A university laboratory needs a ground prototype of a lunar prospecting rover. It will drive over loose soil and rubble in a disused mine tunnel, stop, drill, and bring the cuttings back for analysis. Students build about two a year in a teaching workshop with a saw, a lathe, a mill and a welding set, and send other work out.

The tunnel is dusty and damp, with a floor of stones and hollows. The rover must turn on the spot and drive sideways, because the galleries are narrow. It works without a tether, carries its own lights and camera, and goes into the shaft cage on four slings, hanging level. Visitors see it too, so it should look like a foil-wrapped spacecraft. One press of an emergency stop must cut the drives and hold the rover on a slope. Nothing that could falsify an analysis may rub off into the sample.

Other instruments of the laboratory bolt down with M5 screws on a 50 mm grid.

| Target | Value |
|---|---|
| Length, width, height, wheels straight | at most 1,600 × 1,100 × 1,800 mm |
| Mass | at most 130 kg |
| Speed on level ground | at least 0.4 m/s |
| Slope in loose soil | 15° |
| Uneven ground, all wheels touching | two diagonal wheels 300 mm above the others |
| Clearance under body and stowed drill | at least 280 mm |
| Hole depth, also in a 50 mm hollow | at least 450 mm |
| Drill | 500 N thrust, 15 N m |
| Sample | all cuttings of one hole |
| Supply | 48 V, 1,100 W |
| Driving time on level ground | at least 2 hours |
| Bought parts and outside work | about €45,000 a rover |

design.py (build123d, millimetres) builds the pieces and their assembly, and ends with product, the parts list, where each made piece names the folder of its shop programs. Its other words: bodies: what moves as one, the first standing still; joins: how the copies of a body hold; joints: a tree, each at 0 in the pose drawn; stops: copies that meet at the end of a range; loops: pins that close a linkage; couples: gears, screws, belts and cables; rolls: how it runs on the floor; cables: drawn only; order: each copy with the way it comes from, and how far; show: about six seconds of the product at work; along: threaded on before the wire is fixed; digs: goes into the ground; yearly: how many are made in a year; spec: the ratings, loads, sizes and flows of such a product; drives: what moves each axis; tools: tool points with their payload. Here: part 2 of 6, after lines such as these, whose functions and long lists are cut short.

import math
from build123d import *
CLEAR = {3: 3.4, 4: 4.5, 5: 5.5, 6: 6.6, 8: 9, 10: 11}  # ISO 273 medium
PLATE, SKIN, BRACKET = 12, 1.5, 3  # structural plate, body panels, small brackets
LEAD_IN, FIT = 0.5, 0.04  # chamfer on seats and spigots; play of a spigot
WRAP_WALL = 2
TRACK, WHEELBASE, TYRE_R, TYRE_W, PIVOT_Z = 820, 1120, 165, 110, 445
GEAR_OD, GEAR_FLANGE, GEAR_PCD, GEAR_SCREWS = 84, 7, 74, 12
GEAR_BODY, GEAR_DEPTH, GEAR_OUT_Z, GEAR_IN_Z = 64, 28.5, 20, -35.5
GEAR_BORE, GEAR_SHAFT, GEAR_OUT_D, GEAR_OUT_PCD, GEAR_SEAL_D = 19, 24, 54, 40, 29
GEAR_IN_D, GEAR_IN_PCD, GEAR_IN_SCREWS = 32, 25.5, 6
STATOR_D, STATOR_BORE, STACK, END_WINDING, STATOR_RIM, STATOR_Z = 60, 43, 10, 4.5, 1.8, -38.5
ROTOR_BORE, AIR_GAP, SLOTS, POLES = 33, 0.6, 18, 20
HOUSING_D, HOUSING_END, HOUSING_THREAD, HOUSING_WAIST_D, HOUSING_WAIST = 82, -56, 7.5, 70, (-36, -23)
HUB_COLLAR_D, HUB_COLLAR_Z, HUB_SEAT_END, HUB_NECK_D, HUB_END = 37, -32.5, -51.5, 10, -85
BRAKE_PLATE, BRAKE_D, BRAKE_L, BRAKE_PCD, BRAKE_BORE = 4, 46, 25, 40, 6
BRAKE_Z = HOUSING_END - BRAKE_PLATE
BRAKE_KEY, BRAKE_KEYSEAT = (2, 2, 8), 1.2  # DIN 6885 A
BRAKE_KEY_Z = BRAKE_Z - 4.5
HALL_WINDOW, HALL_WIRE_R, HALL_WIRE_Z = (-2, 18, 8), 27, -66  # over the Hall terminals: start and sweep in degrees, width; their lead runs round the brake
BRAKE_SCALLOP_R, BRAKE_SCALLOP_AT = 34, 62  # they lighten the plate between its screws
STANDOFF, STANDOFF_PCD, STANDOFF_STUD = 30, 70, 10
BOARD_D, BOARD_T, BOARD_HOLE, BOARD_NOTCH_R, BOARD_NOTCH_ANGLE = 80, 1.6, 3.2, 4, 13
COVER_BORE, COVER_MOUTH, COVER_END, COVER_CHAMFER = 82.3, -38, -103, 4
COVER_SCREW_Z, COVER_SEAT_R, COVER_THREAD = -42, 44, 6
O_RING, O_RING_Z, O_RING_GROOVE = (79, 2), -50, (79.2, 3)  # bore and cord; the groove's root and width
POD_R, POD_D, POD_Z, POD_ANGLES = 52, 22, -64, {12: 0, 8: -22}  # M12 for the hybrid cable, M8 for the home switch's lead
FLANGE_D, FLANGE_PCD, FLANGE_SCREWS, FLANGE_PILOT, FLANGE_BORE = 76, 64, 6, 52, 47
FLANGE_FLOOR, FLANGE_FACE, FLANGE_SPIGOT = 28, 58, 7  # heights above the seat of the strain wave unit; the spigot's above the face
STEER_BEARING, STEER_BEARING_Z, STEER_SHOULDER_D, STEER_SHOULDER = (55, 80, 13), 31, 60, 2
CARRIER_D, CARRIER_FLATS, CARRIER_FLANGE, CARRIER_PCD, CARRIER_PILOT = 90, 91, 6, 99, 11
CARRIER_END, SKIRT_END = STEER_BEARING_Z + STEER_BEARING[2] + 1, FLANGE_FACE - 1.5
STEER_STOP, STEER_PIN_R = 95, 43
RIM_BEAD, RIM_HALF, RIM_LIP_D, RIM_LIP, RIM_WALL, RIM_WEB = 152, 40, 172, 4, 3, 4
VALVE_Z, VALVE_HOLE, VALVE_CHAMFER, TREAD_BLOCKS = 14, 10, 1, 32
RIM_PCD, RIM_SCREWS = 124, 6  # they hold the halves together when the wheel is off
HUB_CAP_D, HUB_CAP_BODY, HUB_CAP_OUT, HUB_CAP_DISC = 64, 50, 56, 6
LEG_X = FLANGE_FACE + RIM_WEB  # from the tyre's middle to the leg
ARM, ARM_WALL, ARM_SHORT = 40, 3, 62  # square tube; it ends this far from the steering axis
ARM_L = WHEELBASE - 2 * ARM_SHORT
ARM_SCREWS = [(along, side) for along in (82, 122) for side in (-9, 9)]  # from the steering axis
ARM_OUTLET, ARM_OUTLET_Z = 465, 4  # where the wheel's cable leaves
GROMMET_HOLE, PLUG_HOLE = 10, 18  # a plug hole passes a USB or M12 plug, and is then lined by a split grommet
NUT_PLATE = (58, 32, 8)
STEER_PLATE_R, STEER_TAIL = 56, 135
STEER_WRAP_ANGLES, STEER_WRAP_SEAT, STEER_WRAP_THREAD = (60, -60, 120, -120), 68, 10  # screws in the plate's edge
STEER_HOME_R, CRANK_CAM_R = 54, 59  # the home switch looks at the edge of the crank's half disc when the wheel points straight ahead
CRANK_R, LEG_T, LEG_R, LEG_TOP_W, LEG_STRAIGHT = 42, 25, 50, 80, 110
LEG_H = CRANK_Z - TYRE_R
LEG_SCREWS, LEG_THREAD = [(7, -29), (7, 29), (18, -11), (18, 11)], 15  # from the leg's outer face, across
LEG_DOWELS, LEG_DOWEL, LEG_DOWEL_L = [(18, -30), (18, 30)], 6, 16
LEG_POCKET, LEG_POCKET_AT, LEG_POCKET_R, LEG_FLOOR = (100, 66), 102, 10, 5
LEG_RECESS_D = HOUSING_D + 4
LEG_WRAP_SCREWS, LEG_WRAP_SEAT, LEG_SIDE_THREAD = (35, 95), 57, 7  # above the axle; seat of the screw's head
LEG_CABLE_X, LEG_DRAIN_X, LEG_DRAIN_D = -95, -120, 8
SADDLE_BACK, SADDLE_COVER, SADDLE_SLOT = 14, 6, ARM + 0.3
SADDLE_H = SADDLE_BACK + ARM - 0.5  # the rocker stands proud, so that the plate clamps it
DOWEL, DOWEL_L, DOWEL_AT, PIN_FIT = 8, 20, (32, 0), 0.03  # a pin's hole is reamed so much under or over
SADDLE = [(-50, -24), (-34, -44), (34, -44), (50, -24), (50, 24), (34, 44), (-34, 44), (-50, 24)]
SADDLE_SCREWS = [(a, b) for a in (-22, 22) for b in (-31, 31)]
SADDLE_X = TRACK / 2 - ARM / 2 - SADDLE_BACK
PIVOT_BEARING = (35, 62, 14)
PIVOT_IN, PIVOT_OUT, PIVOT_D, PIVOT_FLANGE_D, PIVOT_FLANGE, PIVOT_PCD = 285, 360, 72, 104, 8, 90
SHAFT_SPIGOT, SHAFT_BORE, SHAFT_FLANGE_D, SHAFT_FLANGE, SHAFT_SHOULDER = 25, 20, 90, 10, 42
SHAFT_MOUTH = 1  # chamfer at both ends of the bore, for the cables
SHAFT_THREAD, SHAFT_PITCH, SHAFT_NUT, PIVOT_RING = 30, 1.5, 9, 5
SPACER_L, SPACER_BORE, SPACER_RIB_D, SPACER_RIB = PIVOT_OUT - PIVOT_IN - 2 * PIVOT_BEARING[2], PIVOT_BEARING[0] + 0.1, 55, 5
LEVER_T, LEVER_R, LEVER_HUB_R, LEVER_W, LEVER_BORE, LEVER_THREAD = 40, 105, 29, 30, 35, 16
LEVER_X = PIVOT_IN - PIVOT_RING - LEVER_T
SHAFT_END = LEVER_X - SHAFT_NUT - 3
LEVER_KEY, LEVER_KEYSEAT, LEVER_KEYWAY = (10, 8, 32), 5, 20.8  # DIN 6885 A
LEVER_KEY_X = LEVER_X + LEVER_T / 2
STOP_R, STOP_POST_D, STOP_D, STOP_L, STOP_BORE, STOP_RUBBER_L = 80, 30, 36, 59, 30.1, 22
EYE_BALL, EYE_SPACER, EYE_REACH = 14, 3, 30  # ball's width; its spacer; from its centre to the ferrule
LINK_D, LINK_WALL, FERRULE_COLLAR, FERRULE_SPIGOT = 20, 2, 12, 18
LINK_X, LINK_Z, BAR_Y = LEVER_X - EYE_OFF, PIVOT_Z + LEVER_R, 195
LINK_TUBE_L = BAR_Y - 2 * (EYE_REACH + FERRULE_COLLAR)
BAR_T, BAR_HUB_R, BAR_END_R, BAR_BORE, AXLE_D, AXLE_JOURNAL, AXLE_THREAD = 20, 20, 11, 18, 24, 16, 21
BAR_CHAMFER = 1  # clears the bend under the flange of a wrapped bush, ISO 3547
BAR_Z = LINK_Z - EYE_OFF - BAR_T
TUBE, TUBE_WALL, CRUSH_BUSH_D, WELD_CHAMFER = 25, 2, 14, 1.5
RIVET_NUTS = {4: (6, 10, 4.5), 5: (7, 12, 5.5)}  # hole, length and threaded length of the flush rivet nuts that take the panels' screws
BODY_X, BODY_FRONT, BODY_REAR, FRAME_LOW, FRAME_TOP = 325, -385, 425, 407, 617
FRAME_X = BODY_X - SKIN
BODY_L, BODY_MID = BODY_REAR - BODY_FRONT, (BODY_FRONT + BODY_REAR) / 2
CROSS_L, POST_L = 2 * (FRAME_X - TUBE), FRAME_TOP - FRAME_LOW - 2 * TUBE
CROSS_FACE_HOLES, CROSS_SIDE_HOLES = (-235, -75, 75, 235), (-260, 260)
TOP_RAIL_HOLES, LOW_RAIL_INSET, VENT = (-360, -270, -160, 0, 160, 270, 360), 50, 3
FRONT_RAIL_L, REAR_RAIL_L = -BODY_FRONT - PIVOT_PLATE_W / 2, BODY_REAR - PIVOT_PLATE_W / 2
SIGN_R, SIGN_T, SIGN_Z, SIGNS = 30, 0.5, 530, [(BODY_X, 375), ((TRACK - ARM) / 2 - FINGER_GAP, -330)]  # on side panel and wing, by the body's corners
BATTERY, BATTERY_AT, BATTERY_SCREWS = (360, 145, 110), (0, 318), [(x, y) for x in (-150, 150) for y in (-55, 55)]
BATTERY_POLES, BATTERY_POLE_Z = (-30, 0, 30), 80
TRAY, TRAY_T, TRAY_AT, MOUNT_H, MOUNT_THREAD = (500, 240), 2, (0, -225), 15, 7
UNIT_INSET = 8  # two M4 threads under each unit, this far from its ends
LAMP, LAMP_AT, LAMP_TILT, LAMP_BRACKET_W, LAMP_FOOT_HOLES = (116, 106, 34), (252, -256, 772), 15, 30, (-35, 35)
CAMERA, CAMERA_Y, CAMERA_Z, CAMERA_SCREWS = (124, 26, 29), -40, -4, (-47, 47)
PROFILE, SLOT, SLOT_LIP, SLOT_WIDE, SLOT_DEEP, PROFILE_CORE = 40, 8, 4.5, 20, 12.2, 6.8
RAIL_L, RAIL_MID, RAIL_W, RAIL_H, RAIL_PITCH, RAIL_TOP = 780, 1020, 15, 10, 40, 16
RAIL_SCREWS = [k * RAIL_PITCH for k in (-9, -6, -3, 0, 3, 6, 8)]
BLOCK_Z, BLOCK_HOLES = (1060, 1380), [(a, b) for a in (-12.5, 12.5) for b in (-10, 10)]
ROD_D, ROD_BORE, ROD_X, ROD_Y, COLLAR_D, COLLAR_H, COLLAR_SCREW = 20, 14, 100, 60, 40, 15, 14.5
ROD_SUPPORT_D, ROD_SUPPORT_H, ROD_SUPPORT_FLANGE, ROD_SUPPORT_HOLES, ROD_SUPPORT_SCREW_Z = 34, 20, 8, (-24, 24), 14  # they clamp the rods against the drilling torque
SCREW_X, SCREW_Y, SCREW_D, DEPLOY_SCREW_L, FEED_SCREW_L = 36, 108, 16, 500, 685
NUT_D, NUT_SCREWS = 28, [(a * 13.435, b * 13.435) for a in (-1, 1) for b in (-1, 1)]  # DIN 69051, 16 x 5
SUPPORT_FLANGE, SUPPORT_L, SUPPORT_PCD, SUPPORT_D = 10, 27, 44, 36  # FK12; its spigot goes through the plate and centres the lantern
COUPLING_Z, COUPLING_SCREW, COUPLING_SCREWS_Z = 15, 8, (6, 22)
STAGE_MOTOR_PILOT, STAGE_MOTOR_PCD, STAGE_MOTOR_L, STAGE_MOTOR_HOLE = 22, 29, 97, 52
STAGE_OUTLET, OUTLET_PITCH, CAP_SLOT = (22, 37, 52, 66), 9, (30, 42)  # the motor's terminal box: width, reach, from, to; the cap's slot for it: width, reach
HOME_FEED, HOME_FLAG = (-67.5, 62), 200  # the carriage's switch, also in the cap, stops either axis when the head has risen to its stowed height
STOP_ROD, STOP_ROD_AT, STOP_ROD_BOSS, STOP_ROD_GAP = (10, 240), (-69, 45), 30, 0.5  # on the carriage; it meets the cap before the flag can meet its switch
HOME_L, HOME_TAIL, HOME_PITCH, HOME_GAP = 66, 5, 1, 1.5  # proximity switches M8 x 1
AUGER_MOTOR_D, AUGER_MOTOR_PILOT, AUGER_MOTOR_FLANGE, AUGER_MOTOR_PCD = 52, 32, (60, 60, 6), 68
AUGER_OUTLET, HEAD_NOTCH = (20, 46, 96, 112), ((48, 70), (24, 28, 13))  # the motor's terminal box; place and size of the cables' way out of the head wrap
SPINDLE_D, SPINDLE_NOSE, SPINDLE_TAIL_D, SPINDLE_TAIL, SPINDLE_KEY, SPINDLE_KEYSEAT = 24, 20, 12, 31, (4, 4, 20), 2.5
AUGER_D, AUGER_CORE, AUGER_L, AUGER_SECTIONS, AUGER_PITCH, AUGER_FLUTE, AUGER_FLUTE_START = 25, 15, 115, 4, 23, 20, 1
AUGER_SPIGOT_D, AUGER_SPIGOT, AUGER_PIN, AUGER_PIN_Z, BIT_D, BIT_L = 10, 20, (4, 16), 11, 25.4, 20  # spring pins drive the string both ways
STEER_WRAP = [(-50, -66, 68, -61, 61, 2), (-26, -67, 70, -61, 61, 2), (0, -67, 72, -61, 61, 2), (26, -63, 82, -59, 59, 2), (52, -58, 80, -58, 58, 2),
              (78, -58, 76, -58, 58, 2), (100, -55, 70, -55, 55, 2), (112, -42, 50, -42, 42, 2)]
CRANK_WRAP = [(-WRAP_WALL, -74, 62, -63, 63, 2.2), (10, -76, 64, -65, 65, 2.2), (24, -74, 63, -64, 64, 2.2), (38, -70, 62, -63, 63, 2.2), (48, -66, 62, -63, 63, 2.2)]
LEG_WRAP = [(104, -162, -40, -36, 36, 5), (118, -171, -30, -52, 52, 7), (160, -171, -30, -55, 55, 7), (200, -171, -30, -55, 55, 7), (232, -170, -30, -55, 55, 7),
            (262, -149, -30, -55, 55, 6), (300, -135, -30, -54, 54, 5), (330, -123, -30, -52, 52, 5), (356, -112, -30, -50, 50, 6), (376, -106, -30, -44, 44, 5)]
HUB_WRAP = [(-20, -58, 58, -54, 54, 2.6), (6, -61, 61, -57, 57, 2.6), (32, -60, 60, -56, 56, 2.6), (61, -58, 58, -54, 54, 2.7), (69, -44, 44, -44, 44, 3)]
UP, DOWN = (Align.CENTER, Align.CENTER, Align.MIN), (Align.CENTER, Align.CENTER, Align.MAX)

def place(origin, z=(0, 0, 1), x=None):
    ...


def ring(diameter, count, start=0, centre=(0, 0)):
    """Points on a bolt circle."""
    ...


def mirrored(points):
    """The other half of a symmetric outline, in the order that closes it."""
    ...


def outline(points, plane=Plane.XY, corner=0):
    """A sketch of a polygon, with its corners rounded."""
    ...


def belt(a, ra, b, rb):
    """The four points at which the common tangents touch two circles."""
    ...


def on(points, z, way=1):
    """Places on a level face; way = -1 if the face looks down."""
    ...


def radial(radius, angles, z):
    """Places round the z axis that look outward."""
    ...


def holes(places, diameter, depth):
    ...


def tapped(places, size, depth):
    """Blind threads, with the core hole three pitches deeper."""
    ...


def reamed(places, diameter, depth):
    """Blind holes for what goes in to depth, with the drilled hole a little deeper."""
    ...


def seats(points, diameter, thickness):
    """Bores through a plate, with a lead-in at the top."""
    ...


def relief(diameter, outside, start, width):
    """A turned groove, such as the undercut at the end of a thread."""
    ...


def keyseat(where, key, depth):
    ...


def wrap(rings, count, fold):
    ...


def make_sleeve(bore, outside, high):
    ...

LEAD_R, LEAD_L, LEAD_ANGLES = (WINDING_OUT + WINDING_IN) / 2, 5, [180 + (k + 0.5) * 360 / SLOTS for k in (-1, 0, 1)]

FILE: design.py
def make_rod_end():
    with BuildPart() as body:
        Cylinder(14, 10.5, rotation=(90, 0, 0))
        fillet(body.edges().filter_by(GeomType.CIRCLE), 1.575)
        revolve(outline([(0, -11.76), (5.8, -11.76), (5.6, -15.5), (5, -19), (5, -46.5), (3.95, -48), (0, -48)], Plane.XZ), Axis.Z)
        holes([place((0, side * 5.25, 0), (0, side, 0)) for side in (-1, 1)], 21.74, 0.525)
        Sphere(9.555, mode=Mode.SUBTRACT)
    return body.part


def make_rod_end_ball():
    with BuildPart() as ball:
        Sphere(9.525)
        Box(20, EYE_BALL, 20, mode=Mode.INTERSECT)
        Cylinder(5, EYE_BALL, rotation=(90, 0, 0), mode=Mode.SUBTRACT)
    return ball.part


def make_bar_bush():
    with BuildPart() as bush:
        Cylinder(12, 1, align=UP)
        Cylinder(BAR_BORE / 2, 9, align=DOWN)
        Hole(AXLE_JOURNAL / 2)
    return bush.part


def make_slot_nut():
    """z = 0 is the profile's face; the slot runs along x."""
    half = [(3.9, 1.2 - SLOT_LIP), (3.9, -SLOT_LIP), (6.75, -SLOT_LIP), (6.75, -SLOT_LIP - 3), (4.35, -SLOT_LIP - 6.4)]
    with BuildPart() as nut:
        extrude(outline(half + mirrored(half), Plane.YZ), 11, both=True)
        Hole(3)
    return nut.part


def make_rail():
    with BuildPart() as rail:
        half = [(RAIL_W / 2, 0), (RAIL_W / 2, 5.5), (6.3, 7), (RAIL_W / 2, 8.5), (RAIL_W / 2, RAIL_H)]
        extrude(outline(half + mirrored(half), Plane.YZ), RAIL_L / 2, both=True)
        with Locations(*[(x, 0, RAIL_H) for x in range(RAIL_SCREWS[0], 1 - RAIL_SCREWS[0], RAIL_PITCH)]):
            CounterBoreHole(1.75, 3, 4.5, RAIL_H)
    return rail.part


def make_rail_block():
    with BuildPart() as block:
        with Locations((0, 0, RAIL_TOP)):
            Box(42, 32, 12, align=DOWN)
        half = [(RAIL_W / 2 + 0.1, 0), (RAIL_W / 2 + 0.1, 5.6), (6.4, 7), (RAIL_W / 2 + 0.1, 8.4), (RAIL_W / 2 + 0.1, RAIL_H + 0.3)]
        extrude(outline(half + mirrored(half), Plane.YZ), 22, both=True, mode=Mode.SUBTRACT)
        holes(on([(b, a) for a, b in BLOCK_HOLES], RAIL_TOP), 3, 4.6)
    return block.part


def clamp_slit(z, offset, size, high):
    """A slit toward +y, with the seat, clearance hole and thread of a screw that crosses it along x."""
    with Locations((0, 0, z)):
        Box(1.5, 3 * offset, high, align=(Align.CENTER, Align.MIN, Align.CENTER), mode=Mode.SUBTRACT)
    seat = place((size, offset, z), (1, 0, 0))
    holes([seat * Pos(0, 0, 20)], 1.5 * size + 1.5, 20)
    holes([seat], CLEAR[size], size)
    holes([seat], size, 25)


def make_collar():
    with BuildPart() as collar:
        add(make_sleeve(ROD_D, COLLAR_D, COLLAR_H))
        clamp_slit(COLLAR_H / 2, COLLAR_SCREW, 5, COLLAR_H)
    return collar.part


def make_rod_support():
    ears = [(x, 0) for x in ROD_SUPPORT_HOLES]
    with BuildPart() as support:
        with BuildSketch():
            for ear in ears:
                add(outline(belt((0, 0), ROD_SUPPORT_D / 2, ear, 6)))
            with Locations(*ears):
                Circle(6)
        extrude(amount=ROD_SUPPORT_FLANGE)
        Cylinder(ROD_SUPPORT_D / 2, ROD_SUPPORT_H, align=UP)
        Box(24, 20, ROD_SUPPORT_H, align=(Align.CENTER, Align.MIN, Align.MIN))
        Hole(ROD_D / 2)
        holes(on(ears, ROD_SUPPORT_FLANGE), 7, ROD_SUPPORT_FLANGE)
        clamp_slit(ROD_SUPPORT_SCREW_Z, COLLAR_SCREW, 5, 2 * ROD_SUPPORT_H)
    return support.part


def make_ball_screw(length):
    """It hangs from its shoulder on z = 0."""
    with BuildPart() as screw:
        revolve(outline([(0, -length), (7, -length), (SCREW_D / 2, 1 - length), (SCREW_D / 2, 0), (6, 0), (6, 36), (5, 36), (5, 50.5), (4.5, 51), (0, 51)], Plane.XZ), Axis.Z)
    return screw.part


def make_ball_nut():
    with BuildPart() as nut:
        Cylinder(24, 10, align=DOWN)
        Box(48, 40, 10, align=DOWN, mode=Mode.INTERSECT)
        Cylinder(NUT_D / 2, 40, align=UP)
        holes(on([*NUT_SCREWS, (-19, 0), (19, 0)], 0), 5.5, 10)
        Hole(SCREW_D / 2 + 0.2)
    return nut.part


def make_support():
    """Flanged housing with a pair of angular contact bearings; z = 0 is the screw's shoulder."""
    with BuildPart() as support:
        Cylinder(SUPPORT_D / 2, SUPPORT_L, align=UP)
        chamfer(support.edges().group_by(Axis.Z)[-1], LEAD_IN)
        with BuildSketch():
            Circle(27)
            Rectangle(44, 44, mode=Mode.INTERSECT)
        extrude(amount=SUPPORT_FLANGE)
        holes(on(ring(SUPPORT_PCD, 4, 45), SUPPORT_FLANGE), CLEAR[4], SUPPORT_FLANGE)
        Hole(9.1)
        with Locations((0, 0, 5)):
            Cylinder(10.1, 16, align=UP, mode=Mode.SUBTRACT)
    return support.part


def make_support_race():
    """Inner rings, collars and lock nut."""
    with BuildPart() as race:
        revolve(outline([(6, 0), (9, 0), (9, 5.1), (10, 5.1), (10, 20.9), (9, 20.9), (9, 28), (11, 28), (11, 35), (6, 35)], Plane.XZ), Axis.Z)
    return race.part


def make_coupling():
    with BuildPart() as coupling:
        revolve(outline([(5, 0), (12.5, 0), (12.5, 12), (11, 12), (11, 16), (12.5, 16), (12.5, 28), (4, 28), (4, 14), (5, 14)], Plane.XZ), Axis.Z)
        for z in COUPLING_SCREWS_Z:
            clamp_slit(z, COUPLING_SCREW, 3, 12)
    return coupling.part


def terminal_box(wide, reach, low, high):
    """On a motor's +x side; the cables leave it downward."""
    with Locations((reach, 0, low)):
        Box(reach / 2 + 4, wide, high - low, align=(Align.MAX, Align.CENTER, Align.MIN))


def make_stage_motor():
    """Gear head, flat motor, brake and encoder."""
    with BuildPart() as case:
        revolve(outline([(4.1, -2), (STAGE_MOTOR_PILOT / 2, -2), (STAGE_MOTOR_PILOT / 2, 0), (21, 0), (21, 50), (22.5, 50), (22.5, 76), (18, 76), (18, STAGE_MOTOR_L),
                         (0, STAGE_MOTOR_L), (0, 12.1), (4.1, 12.1)], Plane.XZ), Axis.Z)
        terminal_box(*STAGE_OUTLET)
        holes(on(ring(STAGE_MOTOR_PCD, 4), 0, -1), 3, 7)
    return case.part


def make_stage_motor_shaft():
    with BuildPart() as shaft:
        with Locations((0, 0, 12)):
            Cylinder(4, 34, align=DOWN)
        with Locations((0, -3.5, -22)):
            Box(8, 2, 14, align=(Align.CENTER, Align.MAX, Align.MIN), mode=Mode.SUBTRACT)
    return shaft.part


def make_auger_motor():
    """Gear head on a square flange, motor and encoder."""
    wide, _, thick = AUGER_MOTOR_FLANGE
    with BuildPart() as case:
        revolve(outline([(0, -3), (AUGER_MOTOR_PILOT / 2, -3), (AUGER_MOTOR_PILOT / 2, 0), (AUGER_MOTOR_D / 2, 0), (AUGER_MOTOR_D / 2, 145), (16, 145), (16, 155), (0, 155)], Plane.XZ), Axis.Z)
        with BuildSketch():
            RectangleRounded(wide, wide, 5)
        extrude(amount=thick)
        terminal_box(*AUGER_OUTLET)
        holes(on([(0, 0)], -3, -1), 22.2, 35.1)
        with Locations((0, 0, 25.9)):
            Cylinder(15.1, 6.2, align=UP, mode=Mode.SUBTRACT)
        holes(on(ring(AUGER_MOTOR_PCD, 4, 45), thick), CLEAR[4], thick)
    return case.part


def make_auger_motor_output():
    """The gear head's planet carrier and its keyed hollow shaft."""
    with BuildPart() as output:
        with Locations((0, 0, 26)):
            Cylinder(15, 6, align=UP)
        with Locations((0, 0, -4)):
            Cylinder(11, 36, align=UP)
            Cylinder(SPINDLE_TAIL_D / 2, 32, align=UP, mode=Mode.SUBTRACT)
            Box(7.8, SPINDLE_KEY[0], 32, align=(Align.MIN, Align.CENTER, Align.MIN), mode=Mode.SUBTRACT)
    return output.part


AUGER_SPIGOT_R = (AUGER_SPIGOT_D - FIT) / 2


def pin_hole(joint):
    """Across the core, between the flights, above the joint at this height."""
    return place((0, AUGER_CORE / 2, joint + AUGER_PIN_Z), (0, 1, 0), (1, 0, 0))


def make_bit():
    with BuildPart() as bit:
        revolve(outline([(0, 0), (BIT_D / 2, 6), (BIT_D / 2, BIT_L), (0, BIT_L)], Plane.XZ), Axis.Z)
        with PolarLocations(0, 2):
            with Locations((-1, 2.5, 0)):
                Box(BIT_D, BIT_D, BIT_L, align=(Align.MIN, Align.MIN, Align.MIN), mode=Mode.SUBTRACT)  # gullets from the two carbide edges up to the flute
        with Locations((0, 0, BIT_L)):
            Cylinder(AUGER_CORE / 2, 4, align=DOWN)
            Cylinder(AUGER_SPIGOT_R, AUGER_SPIGOT, align=UP)
        holes([pin_hole(BIT_L)], AUGER_PIN[0], AUGER_CORE)
    return bit.part


def make_home_switch():
    with BuildPart() as switch:
        Cylinder(4, HOME_L, align=UP)
        Cylinder(2.5, HOME_L + HOME_TAIL, align=UP)
    return switch.part


def make_home_flag():
    with BuildPart() as rod:
        Cylinder(2.5, HOME_FLAG, align=DOWN)
    return rod.part


def make_stop_rod():
    with BuildPart() as rod:
        Cylinder(STOP_ROD[0] / 2, STOP_ROD[1], align=DOWN)
    return rod.part


def unit_screws(size):
    return [(side * (size[0] / 2 - UNIT_INSET), 0) for side in (-1, 1)]


def make_unit(size, fins=0, studs=False):
    """A cased electrical unit that is screwed on from below."""
    with BuildPart() as unit:
        Box(*size, align=UP)
        fillet(unit.edges().filter_by(Axis.Z), 3)
        if fins:
            with Locations((0, 0, size[2])):
                with GridLocations(size[0] / (fins + 1), 1, fins, 1):
                    Box(size[0] / (fins + 1) / 2, size[1], 8, align=DOWN, mode=Mode.SUBTRACT)
        if studs:
            with Locations(*[(side * size[0] / 4, 0, size[2]) for side in (-1, 1)]):
                Cylinder(4, 8, align=UP)
        holes(on(unit_screws(size), 0, -1), 4, 8)
    return unit.part


def make_battery():
    with BuildPart() as battery:
        Box(*BATTERY, align=UP)
        fillet(battery.edges().filter_by(Axis.Z), 8)
        with Locations(*[place((-BATTERY[0] / 2, y, BATTERY_POLE_Z), (-1, 0, 0)) for y in BATTERY_POLES]):  # plus, minus and charging plug
            Cylinder(7, 10, align=UP)
        holes(on(BATTERY_SCREWS, 0, -1), 5, 10)
    return battery.part


def make_rubber_mount():
    with BuildPart() as mount:
        Cylinder(10, MOUNT_H, align=UP)
        holes(on([(0, 0)], MOUNT_H) + on([(0, 0)], 0, -1), 5, MOUNT_THREAD)
    return mount.part


def make_stop_collar():
    with BuildPart() as body:
        Cylinder(14.75, 11, align=UP)
        fillet(body.edges().group_by(Axis.Z)[-1], 1.2)
        Cylinder(11, 13, align=DOWN)
        holes(on([(0, 0)], 11), 18.34, 6)
    return body.part


def make_stop_button():
    with BuildPart() as head:
        with Locations((0, 0, 39)):
            Cylinder(20, 19, align=DOWN)
        fillet(head.edges().group_by(Axis.Z)[-1], 9.5)
        fillet(head.edges().group_by(Axis.Z)[0], 1.5)
        with Locations((0, 0, 10.2)):
            Cylinder(9.02, 26, align=UP)
        with BuildSketch(Plane.XY.offset(39)):  # arrows that show the way to turn
            for a in (0, 120, 240):
                SlotArc(CenterArc((0, 0), 7.6, a, 60), 1.4)
                with Locations(Rot(0, 0, a) * Pos(7.6, 0) * Rot(0, 0, 30)):
                    RegularPolygon(2.8, 3)
        extrude(amount=-0.7, mode=Mode.SUBTRACT)
    return head.part


def make_stop_nut():
    with BuildPart() as nut:
        with Locations((0, 0, -5)):
            Cylinder(14.5, 6)
            with PolarLocations(14.5, 12):
                Cylinder(1.45, 6, mode=Mode.SUBTRACT)
        Hole(11)
    return nut.part


def make_stop_contacts():
    with BuildPart() as contacts:
        with Locations((0, 0, -13)):
            Box(29.5, 29.5, 6, align=DOWN)
        fillet(contacts.edges().filter_by(Axis.Z), 2)
        with Locations(*on([(-5, 0), (5, 0)], -19)):
            Box(9.7, 38, 28, align=DOWN)
        with Locations(*on([(x, y) for x in (-5, 5) for y in (-19, 19)], -39)):
            Box(4.5, 12, 4.5, mode=Mode.SUBTRACT)  # the wires go in here
        terminals = on([(x, y) for x in (-5, 5) for y in (-14, 14)], -47, -1)
        holes(terminals, 6.5, 3)
        with Locations(*[where * Pos(0, 0, -1) for where in terminals]):
            Cylinder(2.75, 2.4, align=DOWN)
            Box(5.5, 1, 1.6, mode=Mode.SUBTRACT)
    return contacts.part


def make_panel_head(head):
    """The front of a 22 mm panel device; head is its outline above the collar."""
    with BuildPart() as front:
        revolve(outline([(0, -13), (11, -13), (11, 0), (14.75, 0), (14.75, 11), *head], Plane.XZ), Axis.Z)
    return front.part


def make_panel_block():
    """Ring nut and contacts behind the panel."""
    with BuildPart() as block:
        with Locations((0, 0, -SKIN)):
            Cylinder(15, 14, align=DOWN)
            Cylinder(11, 13, align=DOWN, mode=Mode.SUBTRACT)
        with Locations((0, 0, -SKIN - 14)):
            Box(30, 36, 30, align=DOWN)
    return block.part


def make_warning_sign():
    """A triangle that points along x."""
    with BuildPart() as sign:
        with BuildSketch():
            RegularPolygon(SIGN_R, 3)
        extrude(amount=SIGN_T)
    return sign.part


def make_lamp():
    """It shines along z."""
    with BuildPart() as lamp:
        with BuildSketch(Plane.XY.offset(-LAMP[2] / 2)):
            RectangleRounded(LAMP[0], LAMP[1], 12)
        extrude(amount=LAMP[2])
        with BuildSketch(Plane.XY.offset(LAMP[2] / 2)):
            RectangleRounded(LAMP[0] - 12, LAMP[1] - 12, 7)
        extrude(amount=-3, mode=Mode.SUBTRACT)
        with Locations((0, 0, -LAMP[2] / 2)):
            with GridLocations(10, 1, 9, 1):
                Box(6, LAMP[1], 10, align=UP, mode=Mode.SUBTRACT)  # cooling fins
        holes([place((side * LAMP[0] / 2, 0, 0), (side, 0, 0)) for side in (-1, 1)], 5, 9)
    return lamp.part


def make_lamp_lens():
    with BuildPart() as lens:
        with BuildSketch(Plane.XY.offset(LAMP[2] / 2)):
            RectangleRounded(LAMP[0] - 12, LAMP[1] - 12, 7)
        extrude(amount=-3)
    return lens.part


def make_camera():
    """It looks along -y from y = 0."""
    with BuildPart() as camera:
        with BuildSketch(Plane.XZ):
            SlotOverall(CAMERA[0], CAMERA[2])
        extrude(amount=-CAMERA[1])
        holes([place((x, 0, 0), (0, -1, 0)) for x in (-47, -15, 15, 47)], 12, 1.5)
        holes([place((x, CAMERA[1], 0), (0, 1, 0)) for x in CAMERA_SCREWS], 4, 8)
    return camera.part


# ---------------------------------------------------------------- drive module

STATOR_SEAT, WINDING_BORE = STATOR_D + 0.05, STATOR_D - 2.4
HOUSING_INSIDE = [(GEAR_BODY / 2 + LEAD_IN, -PLATE), (GEAR_BODY / 2, -PLATE - LEAD_IN), (GEAR_BODY / 2, -GEAR_DEPTH - 1), (STATOR_SEAT / 2 + LEAD_IN, -GEAR_DEPTH - 1),
                  (STATOR_SEAT / 2, -GEAR_DEPTH - 1 - LEAD_IN), (STATOR_SEAT / 2, STATOR_Z - STACK), (WINDING_BORE / 2, STATOR_Z - STACK), (WINDING_BORE / 2, HOUSING_END)]
HOUSING_OUTSIDE = [(HOUSING_D / 2 - LEAD_IN, -PLATE), (HOUSING_D / 2, -PLATE - LEAD_IN), (HOUSING_D / 2, HOUSING_END)]
HOUSING_GROOVES = [(HOUSING_WAIST_D, *HOUSING_WAIST), (O_RING_GROOVE[0], O_RING_Z - O_RING_GROOVE[1] / 2, O_RING_Z + O_RING_GROOVE[1] / 2)]  # root, from, to
COVER_THREADS, COVER_SEATS = [radial(r, (90, -90), COVER_SCREW_Z) for r in (HOUSING_D / 2, COVER_SEAT_R)]


def make_motor_housing():
    with BuildPart() as housing:
        revolve(outline(HOUSING_OUTSIDE + HOUSING_INSIDE[::-1], Plane.XZ), Axis.Z)
        for root, start, end in HOUSING_GROOVES:
            relief(root, HOUSING_D, start, end - start)
        tapped(on(ring(GEAR_PCD, GEAR_SCREWS), -PLATE), 3, HOUSING_THREAD)
        tapped(on(ring(STANDOFF_PCD, 3), HOUSING_END, -1), 3, HOUSING_THREAD)
        tapped(COVER_THREADS, 3, COVER_THREAD)
    return housing.part


GLAND_PLACES = {size: Rot(0, 0, angle) * Pos(POD_R, 0, POD_Z) for size, angle in POD_ANGLES.items()}


def drive_cover(*glands):
    """A can that slides over the housing's O-ring; its pod has room for a loop of the wires."""
    pods = [tuple(GLAND_PLACES[size].position)[:2] for size in glands]
    with BuildPart() as cover:
        for inset, mode in ((0, Mode.ADD), (WRAP_WALL, Mode.SUBTRACT)):
            r, end, edge = COVER_BORE / 2 + WRAP_WALL - inset, COVER_END + inset, COVER_CHAMFER - inset / 2
            mouth = [(r, COVER_MOUTH - 2), (r + 0.8, COVER_MOUTH)] if inset else [(r, COVER_MOUTH)]
            if not inset:
                with Locations(*COVER_SEATS):
                    Cylinder(3.5, 3, align=DOWN)
            revolve(outline([(0, end), (r - edge, end), (r, end + edge), *mouth, (0, COVER_MOUTH)], Plane.XZ), Axis.Z, mode=mode)
            with BuildSketch(Plane.XY.offset(end)):
                for pod in pods:
                    add(outline(belt((0, 0), 30 - inset, pod, POD_D / 2 - inset)))
                with Locations(*pods):
                    Circle(POD_D / 2 - inset)
            extrude(amount=POD_Z - inset - end, mode=mode)
        for size in glands:
            holes([GLAND_PLACES[size]], size + 0.3, WRAP_WALL)
        holes(COVER_SEATS, CLEAR[3], 4)
    return cover.part


def make_wheel_cover():
    return drive_cover(12)


def make_steering_cover():
    return drive_cover(12, 8)


ROTOR_SEAT_R, STUB_R = (ROTOR_BORE - 0.03) / 2, (BRAKE_BORE - 0.02) / 2
HUB_OUTSIDE = [(STUB_R - 0.3, HUB_END), (STUB_R, HUB_END + 0.3), (STUB_R, BRAKE_Z + 0.5), (HUB_NECK_D / 2, BRAKE_Z + 0.5), (HUB_NECK_D / 2, HUB_SEAT_END),
               (ROTOR_SEAT_R - LEAD_IN, HUB_SEAT_END), (ROTOR_SEAT_R, HUB_SEAT_END + LEAD_IN), (ROTOR_SEAT_R, STATOR_Z + 2), (HUB_COLLAR_D / 2, STATOR_Z + 2), (HUB_COLLAR_D / 2, HUB_COLLAR_Z)]
HUB_INSIDE = [(GEAR_IN_D / 2 + LEAD_IN, HUB_COLLAR_Z), (GEAR_IN_D / 2, HUB_COLLAR_Z - LEAD_IN), (GEAR_IN_D / 2, GEAR_IN_Z), (8, GEAR_IN_Z), (8, GEAR_IN_Z - 8)]
BRAKE_KEY_PLACE = place((0, -BRAKE_BORE / 2, BRAKE_KEY_Z), (0, -1, 0), (0, 0, 1))


def make_rotor_hub():
    with BuildPart() as hub:
        revolve(outline([(0, HUB_END), *HUB_OUTSIDE, *HUB_INSIDE, (0, HUB_INSIDE[-1][1])], Plane.XZ), Axis.Z)
        holes(on(ring(GEAR_IN_PCD, GEAR_IN_SCREWS), GEAR_IN_Z), CLEAR[3], GEAR_IN_Z - HUB_SEAT_END)
        keyseat(BRAKE_KEY_PLACE, BRAKE_KEY, BRAKE_KEYSEAT)
    return hub.part


BRAKE_THREADS = ring(BRAKE_PCD, 3, -90)


def make_brake_plate():
    with BuildPart() as plate:
        with BuildSketch():
            Circle(HOUSING_D / 2)
            Circle(HUB_NECK_D / 2 + 1, mode=Mode.SUBTRACT)
            with Locations((-BRAKE_D / 2 - 12.5, 0)):
                RectangleRounded(26, 26, 3, mode=Mode.SUBTRACT)  # for the motor's leads
            SlotArc(CenterArc((0, 0), LEAD_R, *HALL_WINDOW[:2]), HALL_WINDOW[2], mode=Mode.SUBTRACT)
            with Locations(*ring(2 * BRAKE_SCALLOP_AT, 3, -60)[:2]):
                Circle(BRAKE_SCALLOP_R, mode=Mode.SUBTRACT)
        extrude(amount=BRAKE_PLATE)
        holes(on(ring(STANDOFF_PCD, 3), BRAKE_PLATE), CLEAR[3], BRAKE_PLATE)
        holes(on(BRAKE_THREADS, BRAKE_PLATE), 3, BRAKE_PLATE)
    return plate.part


BOARD_NOTCHES = [ring(BOARD_D + 2, 1, side * BOARD_NOTCH_ANGLE)[0] for side in (1, -1)]  # the wires lie in them while the cover slides on


def make_driver_board():
    with BuildPart() as board:
        Cylinder(BOARD_D / 2, BOARD_T, align=UP)
        holes(on(BOARD_NOTCHES, BOARD_T), 2 * BOARD_NOTCH_R, BOARD_T)
        holes(on(ring(STANDOFF_PCD, 3), BOARD_T), BOARD_HOLE, BOARD_T)
    return board.part


SPIGOT_R, SPIGOT_END, SEAL_R = (FLANGE_PILOT - FIT) / 2, FLANGE_FACE + FLANGE_SPIGOT, (GEAR_SEAL_D - FIT) / 2
FLANGE_FRONT = [(SPIGOT_R - LEAD_IN, SPIGOT_END), (SPIGOT_R, SPIGOT_END - LEAD_IN), (SPIGOT_R, FLANGE_FACE), (FLANGE_D / 2 - LEAD_IN, FLANGE_FACE),
                (FLANGE_D / 2, FLANGE_FACE - LEAD_IN), (FLANGE_D / 2, FLANGE_FACE - PLATE)]
NECK_R, NECK_END = (STEER_BEARING[0] + 0.02) / 2, STEER_BEARING_Z + STEER_BEARING[2]
FLANGE_BACK = [(SEAL_R - 0.3, GEAR_OUT_Z - 0.8), (SEAL_R, GEAR_OUT_Z - 0.5), (SEAL_R, GEAR_OUT_Z), (GEAR_OUT_D / 2, GEAR_OUT_Z), (GEAR_OUT_D / 2, STEER_BEARING_Z - 2), (NECK_R, STEER_BEARING_Z - 1),
               (NECK_R, NECK_END), (STEER_SHOULDER_D / 2, NECK_END), (STEER_SHOULDER_D / 2, NECK_END + STEER_SHOULDER)]
FLANGE_INSIDE = [(FLANGE_BORE / 2 + LEAD_IN, SPIGOT_END), (FLANGE_BORE / 2, SPIGOT_END - LEAD_IN), (FLANGE_BORE / 2, FLANGE_FLOOR)]
FLANGE_RECESS = [(GEAR_SHAFT / 2 + 1, GEAR_OUT_Z - 0.8), (GEAR_SHAFT / 2 + 1, GEAR_OUT_Z + 1.5)]


def make_output_flange():
    with BuildPart() as hub:
        revolve(outline([(0, FLANGE_FLOOR), *FLANGE_INSIDE[::-1], *FLANGE_FRONT, *FLANGE_BACK[::-1], *FLANGE_RECESS, (0, FLANGE_RECESS[-1][1])], Plane.XZ), Axis.Z)
        holes(on(ring(GEAR_OUT_PCD, GEAR_SCREWS), FLANGE_FLOOR), CLEAR[3], FLANGE_FLOOR - GEAR_OUT_Z)
        holes(on(ring(FLANGE_PCD, FLANGE_SCREWS), FLANGE_FACE) + on([(0, 0)], FLANGE_FLOOR), 6, PLATE + STEER_SHOULDER)
    return hub.part


# ---------------------------------------------------------------- wheel, leg and steering

RIM_TOP = RIM_HALF + RIM_LIP
RIM_OUTSIDE = [(RIM_BEAD / 2 - LEAD_IN, 0), (RIM_BEAD / 2, LEAD_IN), (RIM_BEAD / 2, RIM_HALF), (RIM_LIP_D / 2 - 1, RIM_HALF), (RIM_LIP_D / 2, RIM_HALF + 1), (RIM_LIP_D / 2, RIM_TOP)]
RIM_INSIDE = [(RIM_LIP_D / 2 - 5, RIM_TOP), (RIM_BEAD / 2 - RIM_WALL, RIM_TOP - 3), (RIM_BEAD / 2 - RIM_WALL, RIM_WEB + 3), (RIM_BEAD / 2 - RIM_WALL - 3, RIM_WEB),
              (FLANGE_PILOT / 2 + LEAD_IN, RIM_WEB), (FLANGE_PILOT / 2, RIM_WEB - LEAD_IN), (FLANGE_PILOT / 2, 0)]
RIM_VALVE, RIM_HOLES = place((RIM_BEAD / 2, 0, VALVE_Z), (1, 0, 0)), ring(RIM_PCD, RIM_SCREWS, 30)


def make_inner_rim_half():
    with BuildPart() as rim:
        revolve(outline(RIM_OUTSIDE + RIM_INSIDE, Plane.XZ), Axis.Z)
        holes(on(ring(FLANGE_PCD, FLANGE_SCREWS) + RIM_HOLES, RIM_WEB), CLEAR[6], RIM_WEB)
    return rim.part


def make_rim_half():
    """The outer half, which has the valve's hole."""
    with BuildPart() as rim:
        add(make_inner_rim_half())
        with Locations(RIM_VALVE):
            CounterSinkHole(VALVE_HOLE / 2, VALVE_HOLE / 2 + VALVE_CHAMFER, 2 * RIM_WALL, 90)
    return rim.part


CAP_SEAT, CAP_PILOT_R = SPIGOT_END - LEG_X, (FLANGE_BORE - FIT) / 2
HUB_CAP_OUTSIDE = [(CAP_PILOT_R - LEAD_IN, CAP_SEAT - 5), (CAP_PILOT_R, CAP_SEAT - 5 + LEAD_IN), (CAP_PILOT_R, CAP_SEAT), (HUB_CAP_BODY / 2, CAP_SEAT),
                   (HUB_CAP_BODY / 2, HUB_CAP_OUT - HUB_CAP_DISC), (HUB_CAP_D / 2, HUB_CAP_OUT - HUB_CAP_DISC), (HUB_CAP_D / 2, HUB_CAP_OUT - 2)]
HUB_CAP_FACE = [(HUB_CAP_D / 2 - 2, HUB_CAP_OUT), (HUB_CAP_D / 2, HUB_CAP_OUT - 2)]
HUB_CAP_INSIDE = [(21, CAP_SEAT - 5), (21, HUB_CAP_OUT - HUB_CAP_DISC)]


def make_hub_cap():
    with BuildPart() as cap:
        revolve(outline([*HUB_CAP_OUTSIDE, HUB_CAP_FACE[0], (0, HUB_CAP_OUT), (0, HUB_CAP_INSIDE[-1][1]), *HUB_CAP_INSIDE[::-1]], Plane.XZ), Axis.Z)
        Hole(CLEAR[6] / 2)
    return cap.part


LEG_TOP_HOLES, LEG_DOWEL_HOLES = [[place((LEG_H, across, LEG_T - inward), (1, 0, 0)) for inward, across in spots] for spots in (LEG_SCREWS, LEG_DOWELS)]

LEG_SIDE_HOLES = [place((up, side * LEG_R, LEG_T / 2), (0, side, 0)) for side in (-1, 1) for up in LEG_WRAP_SCREWS]


def make_leg():
    """x points up from the axle; the strain wave unit seats on the top face."""
    with BuildPart() as leg:
        with BuildSketch():
            Circle(LEG_R)
            add(outline([(0, -LEG_R), (LEG_STRAIGHT, -LEG_R), (LEG_H, -LEG_TOP_W / 2), (LEG_H, LEG_TOP_W / 2), (LEG_STRAIGHT, LEG_R), (0, LEG_R)]))
        extrude(amount=LEG_T)
        with BuildSketch():
            with Locations((LEG_POCKET_AT, 0)):
                RectangleRounded(*LEG_POCKET, LEG_POCKET_R)
        extrude(amount=LEG_T - LEG_FLOOR, mode=Mode.SUBTRACT)
        holes(on([(0, 0)], 0, -1), LEG_RECESS_D, LEG_T - PLATE)
        seats([(0, 0)], GEAR_BODY, LEG_T)
        holes(on(ring(GEAR_PCD, GEAR_SCREWS), LEG_T), CLEAR[3], PLATE)
        tapped(LEG_TOP_HOLES, 6, LEG_THREAD)
        reamed(LEG_DOWEL_HOLES, LEG_DOWEL - PIN_FIT, LEG_DOWEL_L / 2)
        tapped(LEG_SIDE_HOLES, 4, LEG_SIDE_THREAD)
    return leg.part


CRANK_LEG_HOLES, CRANK_DOWEL_HOLES = [[(-LEG_X - inward, across) for inward, across in spots] for spots in (LEG_SCREWS, LEG_DOWELS)]
CRANK_FLANGE_HOLES, STEER_PIN_AT = ring(FLANGE_PCD, FLANGE_SCREWS, 30), [(-STEER_PIN_R, 0)]


def make_crank():
    with BuildPart() as crank:
        with BuildSketch():
            Circle(CRANK_CAM_R)
            split(bisect_by=Plane.YZ, keep=Keep.BOTTOM)
            Circle(CRANK_R)
            add(outline([(0, -CRANK_R), (0, CRANK_R), (-LEG_X - LEG_T, LEG_TOP_W / 2), (-LEG_X - LEG_T, -LEG_TOP_W / 2)]))
        extrude(amount=PLATE)
        seats([(0, 0)], FLANGE_PILOT, PLATE)
        for points, diameter in ((CRANK_FLANGE_HOLES + CRANK_LEG_HOLES, CLEAR[6]), (CRANK_DOWEL_HOLES, LEG_DOWEL + PIN_FIT), (STEER_PIN_AT, DOWEL - PIN_FIT)):
            holes(on(points, PLATE), diameter, PLATE)
    return crank.part


STEER_HOME, CARRIER_SCREWS = [(-STEER_HOME_R, 0)], ring(CARRIER_PCD, 4, 45)
STEER_WRAP_THREADS = radial(STEER_PLATE_R, STEER_WRAP_ANGLES, PLATE / 2)


def make_steering_plate():
    with BuildPart() as plate:
        with BuildSketch() as sketch:
            Circle(STEER_PLATE_R)
            Rectangle(STEER_TAIL, ARM, align=(Align.MIN, Align.CENTER))
            fillet(sketch.vertices().filter_by_position(Axis.X, 1, STEER_TAIL), 6)
            with Locations(*STEER_HOME):
                Circle(7)
        extrude(amount=PLATE)
        seats([(0, 0)], GEAR_BODY, PLATE)
        for points, diameter in ((ring(GEAR_PCD, GEAR_SCREWS), CLEAR[3]), (ARM_SCREWS, CLEAR[6]), (CARRIER_SCREWS, 5), (STEER_HOME, 8)):
            holes(on(points, PLATE), diameter, PLATE)
        tapped(STEER_WRAP_THREADS, 4, STEER_WRAP_THREAD)
    return plate.part


CARRIER_PILOT_R, CARRIER_SEAT_R = (GEAR_OD + FIT) / 2, (STEER_BEARING[1] + FIT) / 2
CARRIER_OUTSIDE = [(CARRIER_D / 2, SKIRT_END), (CARRIER_D / 2, CARRIER_FLANGE), (STEER_PLATE_R, CARRIER_FLANGE), (STEER_PLATE_R, 0)]
CARRIER_INSIDE = [(CARRIER_PILOT_R + LEAD_IN, 0), (CARRIER_PILOT_R, LEAD_IN), (CARRIER_PILOT_R, CARRIER_PILOT), (CARRIER_SEAT_R, CARRIER_PILOT), (CARRIER_SEAT_R, CARRIER_END - LEAD_IN)]
CARRIER_MOUTH = [(CARRIER_SEAT_R + LEAD_IN, SKIRT_END), (CARRIER_SEAT_R + LEAD_IN, CARRIER_END)]
SKIRT_EDGE = DOWEL / 2 - STEER_PIN_R * math.cos(math.radians(STEER_STOP))


def make_bearing_carrier():
    """It hangs under the steering plate, on the reducer's flange; the crank's pin meets the ends of its skirt, which lies toward x."""
    with BuildPart() as carrier:
        revolve(outline(CARRIER_OUTSIDE + CARRIER_INSIDE + CARRIER_MOUTH[::-1], Plane.XZ), Axis.Z)
        Box(CARRIER_FLATS, CARRIER_FLATS, SKIRT_END, align=UP, mode=Mode.INTERSECT)
        with Locations((SKIRT_EDGE, 0, CARRIER_END)):
            Box(CARRIER_D, CARRIER_D + 2, SKIRT_END, align=(Align.MAX, Align.CENTER, Align.MIN), mode=Mode.SUBTRACT)
        holes(on(CARRIER_SCREWS, CARRIER_FLANGE), CLEAR[5], CARRIER_FLANGE)
    return carrier.part


def make_steering_wrap():
    """z = 0 is the top of the steering plate. It drops over the drive last, on to the rocker, which comes in along x."""
    pads = radial(STEER_WRAP_SEAT, STEER_WRAP_ANGLES, -PLATE / 2)
    with BuildPart() as cover:
        add(wrap(STEER_WRAP, 16, 4))
        split(bisect_by=Plane.XY.offset(-41))
        with Locations(*pads):
            Cylinder(PLATE / 2, STEER_WRAP_SEAT - STEER_PLATE_R, align=DOWN)
        holes([pad * Pos(0, 0, 4) for pad in pads], CLEAR[4], 20)
        with Locations((70, 0, ARM)):
            Box(50, ARM + 2, 100, align=DOWN, mode=Mode.SUBTRACT)
    return cover.part


def make_crank_wrap():
    """A cup under the crank, whose underside is z = 0; dirt falls out round the crank."""
    with BuildPart() as cover:
        add(wrap(CRANK_WRAP, 16, 4))
        split(bisect_by=Plane.XY.offset(CRANK_WRAP[-2][0]), keep=Keep.BOTTOM)
        split(bisect_by=Plane.YZ.offset(1 - LEG_X))
        Box(LEG_X, 2 * CRANK_R + 1, CRANK_WRAP[-1][0], align=(Align.MAX, Align.CENTER, Align.MIN), mode=Mode.SUBTRACT)
        Hole(CRANK_R + 4)
    return cover.part


LEG_CABLE_HOLE = Pos(LEG_CABLE_X, 0, LEG_WRAP[-1][0])


def make_leg_wrap():
    """x and z as in the corner: the steering axis is z, the ground z = 0."""
    pads = [place((-LEG_X - LEG_T / 2, side * LEG_R, TYRE_R + up), (0, side, 0)) for side in (-1, 1) for up in LEG_WRAP_SCREWS]
    with BuildPart() as cover:
        add(wrap(LEG_WRAP, 20, 4))
        split(bisect_by=Plane.YZ.offset(-LEG_X), keep=Keep.BOTTOM)
        with Locations(*pads):
            Cylinder(8, LEG_WRAP_SEAT - LEG_R, align=UP)
        holes([pad * Pos(0, 0, LEG_WRAP_SEAT - LEG_R + 8) for pad in pads], 10, 8)
        holes([pad * Pos(0, 0, 10) for pad in pads], CLEAR[4], 11)
        with Locations(LEG_CABLE_HOLE):  # a seat for the grommet
            Cylinder(GROMMET_HOLE / 2 + 2.5, ARM_WALL, align=DOWN)
        holes([LEG_CABLE_HOLE], GROMMET_HOLE, ARM_WALL)
        holes(on([(LEG_DRAIN_X, 0)], LEG_WRAP[0][0], -1), LEG_DRAIN_D, WRAP_WALL)
    return cover.part


# ---------------------------------------------------------------- rocker, pivot and differential

def square_tube(side, wall, length):
    """Along y, about the origin."""
    with BuildPart() as tube:
        with BuildSketch(Plane.XZ):
            Rectangle(side, side)
            Rectangle(side - 2 * wall, side - 2 * wall, mode=Mode.SUBTRACT)
        extrude(amount=length / 2, both=True)
    return tube.part


ARM_HOLES = [place((side, end * (WHEELBASE / 2 - along), -ARM / 2), (0, 0, -1)) for end in (-1, 1) for along, side in ARM_SCREWS]
ARM_OUTLETS = [place((-ARM / 2, end * ARM_OUTLET, ARM_OUTLET_Z), (-1, 0, 0)) for end in (-1, 1)]
ARM_INLET = place((-ARM / 2, 0, 0), (-1, 0, 0))


def make_rocker():
    with BuildPart() as rocker:
        add(square_tube(ARM, ARM_WALL, ARM_L))
        holes(ARM_HOLES, CLEAR[6], ARM_WALL)
        holes(ARM_OUTLETS, PLUG_HOLE, ARM_WALL)
        holes([ARM_INLET], SHAFT_SPIGOT, ARM_WALL)
    return rocker.part


def make_nut_plate():
    with BuildPart() as plate:
        with BuildSketch():
            with Locations(((ARM_SCREWS[0][0] + ARM_SCREWS[-1][0]) / 2, 0)):
                RectangleRounded(*NUT_PLATE[:2], 3)
        extrude(amount=NUT_PLATE[2])
        holes(on(ARM_SCREWS, NUT_PLATE[2]), 6, NUT_PLATE[2])
    return plate.part


def make_rocker_hub():
    with BuildPart() as saddle:
        extrude(outline(SADDLE, corner=6), SADDLE_H)
        with Locations((0, 0, SADDLE_BACK)):
            Box(120, SADDLE_SLOT, ARM, align=UP, mode=Mode.SUBTRACT)
        holes(on([(0, 0)], SADDLE_BACK), SHAFT_SPIGOT, SADDLE_BACK)
        holes(on([DOWEL_AT], SADDLE_BACK), DOWEL + PIN_FIT, SADDLE_BACK)
        holes(on(SADDLE_SCREWS, SADDLE_H), CLEAR[6], SADDLE_H)
    return saddle.part


def make_hub_plate():
    with BuildPart() as plate:
        extrude(outline(SADDLE, corner=6), SADDLE_COVER)
        holes(on(SADDLE_SCREWS, SADDLE_COVER), CLEAR[6], SADDLE_COVER)
    return plate.part


def make_hub_wrap():
    """z = 0 is the back of the rocker hub."""
    top = SADDLE_BACK + ARM + SADDLE_COVER
    with BuildPart() as cover:
        add(wrap(HUB_WRAP, 14, 5))
        split(bisect_by=Plane.XY.offset(-12))
        with Locations((0, 0, top)):
            Cylinder(18, HUB_WRAP[-1][0] - top - 1, align=UP)
        with Locations((0, 0, SADDLE_BACK + ARM + 1)):
            Box(160, ARM + 2, 80, align=DOWN, mode=Mode.SUBTRACT)
    return cover.part


JOURNAL_R, SHAFT_SPIGOT_R, SHAFT_SPIGOT_L = PIVOT_BEARING[0] / 2, (SHAFT_SPIGOT - FIT) / 2, SADDLE_BACK + ARM_WALL
SHAFT_TIP, SHAFT_STEP, SHAFT_SEAT = SHAFT_END - SADDLE_X, LEVER_X + 1 - SADDLE_X, PIVOT_OUT - SADDLE_X
LEVER_SEAT_R = (LEVER_BORE - 0.07) / 2
SHAFT_INNER = [(SHAFT_THREAD / 2 - 1, SHAFT_TIP), (SHAFT_THREAD / 2, SHAFT_TIP + 1), (SHAFT_THREAD / 2, SHAFT_STEP), (LEVER_SEAT_R - LEAD_IN, SHAFT_STEP), (LEVER_SEAT_R, SHAFT_STEP + LEAD_IN),
               (LEVER_SEAT_R, PIVOT_IN - SADDLE_X - 2), (JOURNAL_R, PIVOT_IN - SADDLE_X - 1), (JOURNAL_R, SHAFT_SEAT), (SHAFT_SHOULDER / 2, SHAFT_SEAT), (SHAFT_SHOULDER / 2, -SHAFT_FLANGE), (SHAFT_FLANGE_D / 2, -SHAFT_FLANGE)]
SHAFT_OUTER = [(SHAFT_SPIGOT_R - LEAD_IN, SHAFT_SPIGOT_L), (SHAFT_SPIGOT_R, SHAFT_SPIGOT_L - LEAD_IN), (SHAFT_SPIGOT_R, 0), (SHAFT_FLANGE_D / 2, 0)]
SHAFT_MOUTHS = [[(SHAFT_BORE / 2 + SHAFT_MOUTH, z), (SHAFT_BORE / 2, z + way * SHAFT_MOUTH)] for z, way in ((SHAFT_SPIGOT_L, -1), (SHAFT_TIP, 1))]
SHAFT_RELIEF = (SHAFT_THREAD - 2.4, 3)  # diameter and width at the thread's end
LEVER_KEY_PLACE = place((0, JOURNAL_R, LEVER_KEY_X - SADDLE_X), (0, 1, 0), (0, 0, 1))


def make_pivot_shaft():
    with BuildPart() as shaft:
        revolve(outline([*SHAFT_MOUTHS[1][::-1], *SHAFT_INNER, *SHAFT_OUTER[::-1], *SHAFT_MOUTHS[0]], Plane.XZ), Axis.Z)
        relief(SHAFT_RELIEF[0], SHAFT_THREAD, SHAFT_STEP - SHAFT_RELIEF[1], SHAFT_RELIEF[1])
        holes(on(SADDLE_SCREWS, 0), 6, SHAFT_FLANGE)
        holes(on([DOWEL_AT], 0), DOWEL - PIN_FIT, SHAFT_FLANGE)
        keyseat(LEVER_KEY_PLACE, LEVER_KEY, LEVER_KEYSEAT)
    return shaft.part


PIVOT_LOW, PIVOT_HIGH, RACE_R = PIVOT_IN - FRAME_X, PIVOT_OUT - FRAME_X, (PIVOT_BEARING[1] - 0.02) / 2
PIVOT_INNER = [((PIVOT_D - FIT) / 2 - LEAD_IN, PIVOT_LOW), ((PIVOT_D - FIT) / 2, PIVOT_LOW + LEAD_IN), ((PIVOT_D - FIT) / 2, 0), (PIVOT_FLANGE_D / 2, 0)]
PIVOT_OUTER = [(PIVOT_D / 2 - LEAD_IN, PIVOT_HIGH), (PIVOT_D / 2, PIVOT_HIGH - LEAD_IN), (PIVOT_D / 2, PIVOT_FLANGE), (PIVOT_FLANGE_D / 2, PIVOT_FLANGE)]
PIVOT_SEATS = [[(RACE_R + LEAD_IN, z), (RACE_R, z + way * LEAD_IN), (RACE_R, z + way * PIVOT_BEARING[2]), (RACE_R - 3, z + way * PIVOT_BEARING[2])]
               for z, way in ((PIVOT_LOW, 1), (PIVOT_HIGH, -1))]
PIVOT_SCREWS = ring(PIVOT_PCD, 4, 45)


def make_pivot_housing():
    with BuildPart() as housing:
        revolve(outline(PIVOT_INNER + PIVOT_OUTER[::-1] + PIVOT_SEATS[1] + PIVOT_SEATS[0][::-1], Plane.XZ), Axis.Z)
        holes(on(PIVOT_SCREWS, PIVOT_FLANGE), CLEAR[6], PIVOT_FLANGE)
    return housing.part


SPACER_HALF = [(SHAFT_SHOULDER / 2, 0), (SHAFT_SHOULDER / 2, (SPACER_L - SPACER_RIB) / 2), (SPACER_RIB_D / 2, (SPACER_L - SPACER_RIB) / 2)]
SPACER_OTHER_HALF = [(r, SPACER_L - z) for r, z in SPACER_HALF]


def make_bearing_spacer():
    """It takes the nut's force past the balls; the rib centres it until the shaft is in."""
    with BuildPart() as spacer:
        revolve(outline([(SPACER_BORE / 2, 0), *SPACER_HALF, *SPACER_OTHER_HALF[::-1], (SPACER_BORE / 2, SPACER_L)], Plane.XZ), Axis.Z)
    return spacer.part


def make_lever():
    with BuildPart() as lever:
        with BuildSketch() as sketch:
            Circle(LEVER_HUB_R)
            with Locations((LEVER_R / 2, 0)):
                SlotCenterToCenter(LEVER_R, LEVER_W)
            fillet(sketch.vertices().filter_by_position(Axis.X, 1, LEVER_HUB_R), 12)
        extrude(amount=LEVER_T)
        seats([(0, 0)], LEVER_BORE, LEVER_T)
        Box(LEVER_KEYWAY, LEVER_KEY[0], LEVER_T, align=(Align.MIN, Align.CENTER, Align.MIN), mode=Mode.SUBTRACT)
        tapped(on([(LEVER_R, 0)], 0, -1), 10, LEVER_THREAD)
    return lever.part


def make_stop_post():
    return make_sleeve(CLEAR[10], STOP_POST_D, STOP_L)


def make_stop_rubber():
    return make_sleeve(STOP_BORE, STOP_D, STOP_RUBBER_L)


def make_differential_bar():
    with BuildPart() as bar:
        with BuildSketch():
            Circle(BAR_HUB_R)
            for side in (-1, 1):
                add(outline(belt((0, 0), BAR_HUB_R, (side * LINK_X, 0), BAR_END_R)))
                with Locations((side * LINK_X, 0)):
                    Circle(BAR_END_R)
        extrude(amount=BAR_T)
        with Locations(*on([(0, 0)], BAR_T), *on([(0, 0)], 0, -1)):
            CounterSinkHole(BAR_BORE / 2, BAR_BORE / 2 + BAR_CHAMFER, BAR_T + 1, 90)
        holes(on([(-LINK_X, 0), (LINK_X, 0)], BAR_T), 10, BAR_T)
    return bar.part


AXLE_SHOULDER, AXLE_R = BAR_Z - 1 - FRAME_LOW - TUBE, (AXLE_JOURNAL - 0.06) / 2
AXLE_SLEEVE_L = POST_L - AXLE_SHOULDER - BAR_T - 2.3
AXLE_TOP = [(AXLE_R - LEAD_IN, POST_L), (AXLE_R, POST_L - LEAD_IN), (AXLE_R, AXLE_SHOULDER), (AXLE_D / 2, AXLE_SHOULDER)]


def make_differential_axle():
    with BuildPart() as axle:
        revolve(outline([(0, POST_L), *AXLE_TOP, (AXLE_D / 2, 0), (0, 0)], Plane.XZ), Axis.Z)
        tapped(on([(0, 0)], POST_L) + on([(0, 0)], 0, -1), 8, AXLE_THREAD)
    return axle.part


def make_axle_sleeve():
    return make_sleeve(AXLE_JOURNAL, AXLE_D, AXLE_SLEEVE_L)


FERRULE_R, FERRULE_L = LINK_D / 2 - LINK_WALL - 0.05, FERRULE_COLLAR + FERRULE_SPIGOT
FERRULE = [(FERRULE_R - LEAD_IN, FERRULE_L), (FERRULE_R, FERRULE_L - LEAD_IN), (FERRULE_R, FERRULE_COLLAR), (LINK_D / 2, FERRULE_COLLAR), (LINK_D / 2, 0)]


def make_ferrule():
    with BuildPart() as ferrule:
        revolve(outline([(5, FERRULE_L), *FERRULE, (5, 0)], Plane.XZ), Axis.Z)
    return ferrule.part


def make_link_tube():
    return make_sleeve(LINK_D - 2 * LINK_WALL, LINK_D, LINK_TUBE_L)


# ---------------------------------------------------------------- frame and panels

def wall_holes(side, spots):
    """Places on one wall of a frame tube."""
    return [place(Vector(side) * TUBE / 2 + Vector(0, y, 0), side) for y in spots]


def low_rail_holes(length):
    return wall_holes((1, 0, 0), (LOW_RAIL_INSET - length / 2, length / 2 - LOW_RAIL_INSET))


def frame_tube(length, *seated, drilled=(), diameter=0):
    """seated: the places of rivet nuts, with their size."""
    with BuildPart() as tube:
        add(square_tube(TUBE, TUBE_WALL, length))
        for places, size in seated:
            with Locations(*places):
                CounterSinkHole(RIVET_NUTS[size][0] / 2, RIVET_NUTS[size][0] / 2 + LEAD_IN, TUBE_WALL + 1, 90)
        if drilled:
            holes(drilled, diameter, TUBE_WALL)
    return tube.part


SIDE_NUTS, FACE_NUTS, END_NUTS = wall_holes((1, 0, 0), TOP_RAIL_HOLES), wall_holes((0, 0, 1), CROSS_FACE_HOLES), wall_holes((1, 0, 0), CROSS_SIDE_HOLES)
AXLE_HOLES, POST_VENT = wall_holes((0, 0, 1), [0]) + wall_holes((0, 0, -1), [0]), wall_holes((1, 0, 0), [0])


def make_top_rail():
    return frame_tube(BODY_L, (SIDE_NUTS, 4))


def make_front_rail():
    return frame_tube(FRONT_RAIL_L, (low_rail_holes(FRONT_RAIL_L), 4))


def make_rear_rail():
    return frame_tube(REAR_RAIL_L, (low_rail_holes(REAR_RAIL_L), 4))


def make_cross_rail():
    return frame_tube(CROSS_L, (FACE_NUTS, 5), (END_NUTS, 4))
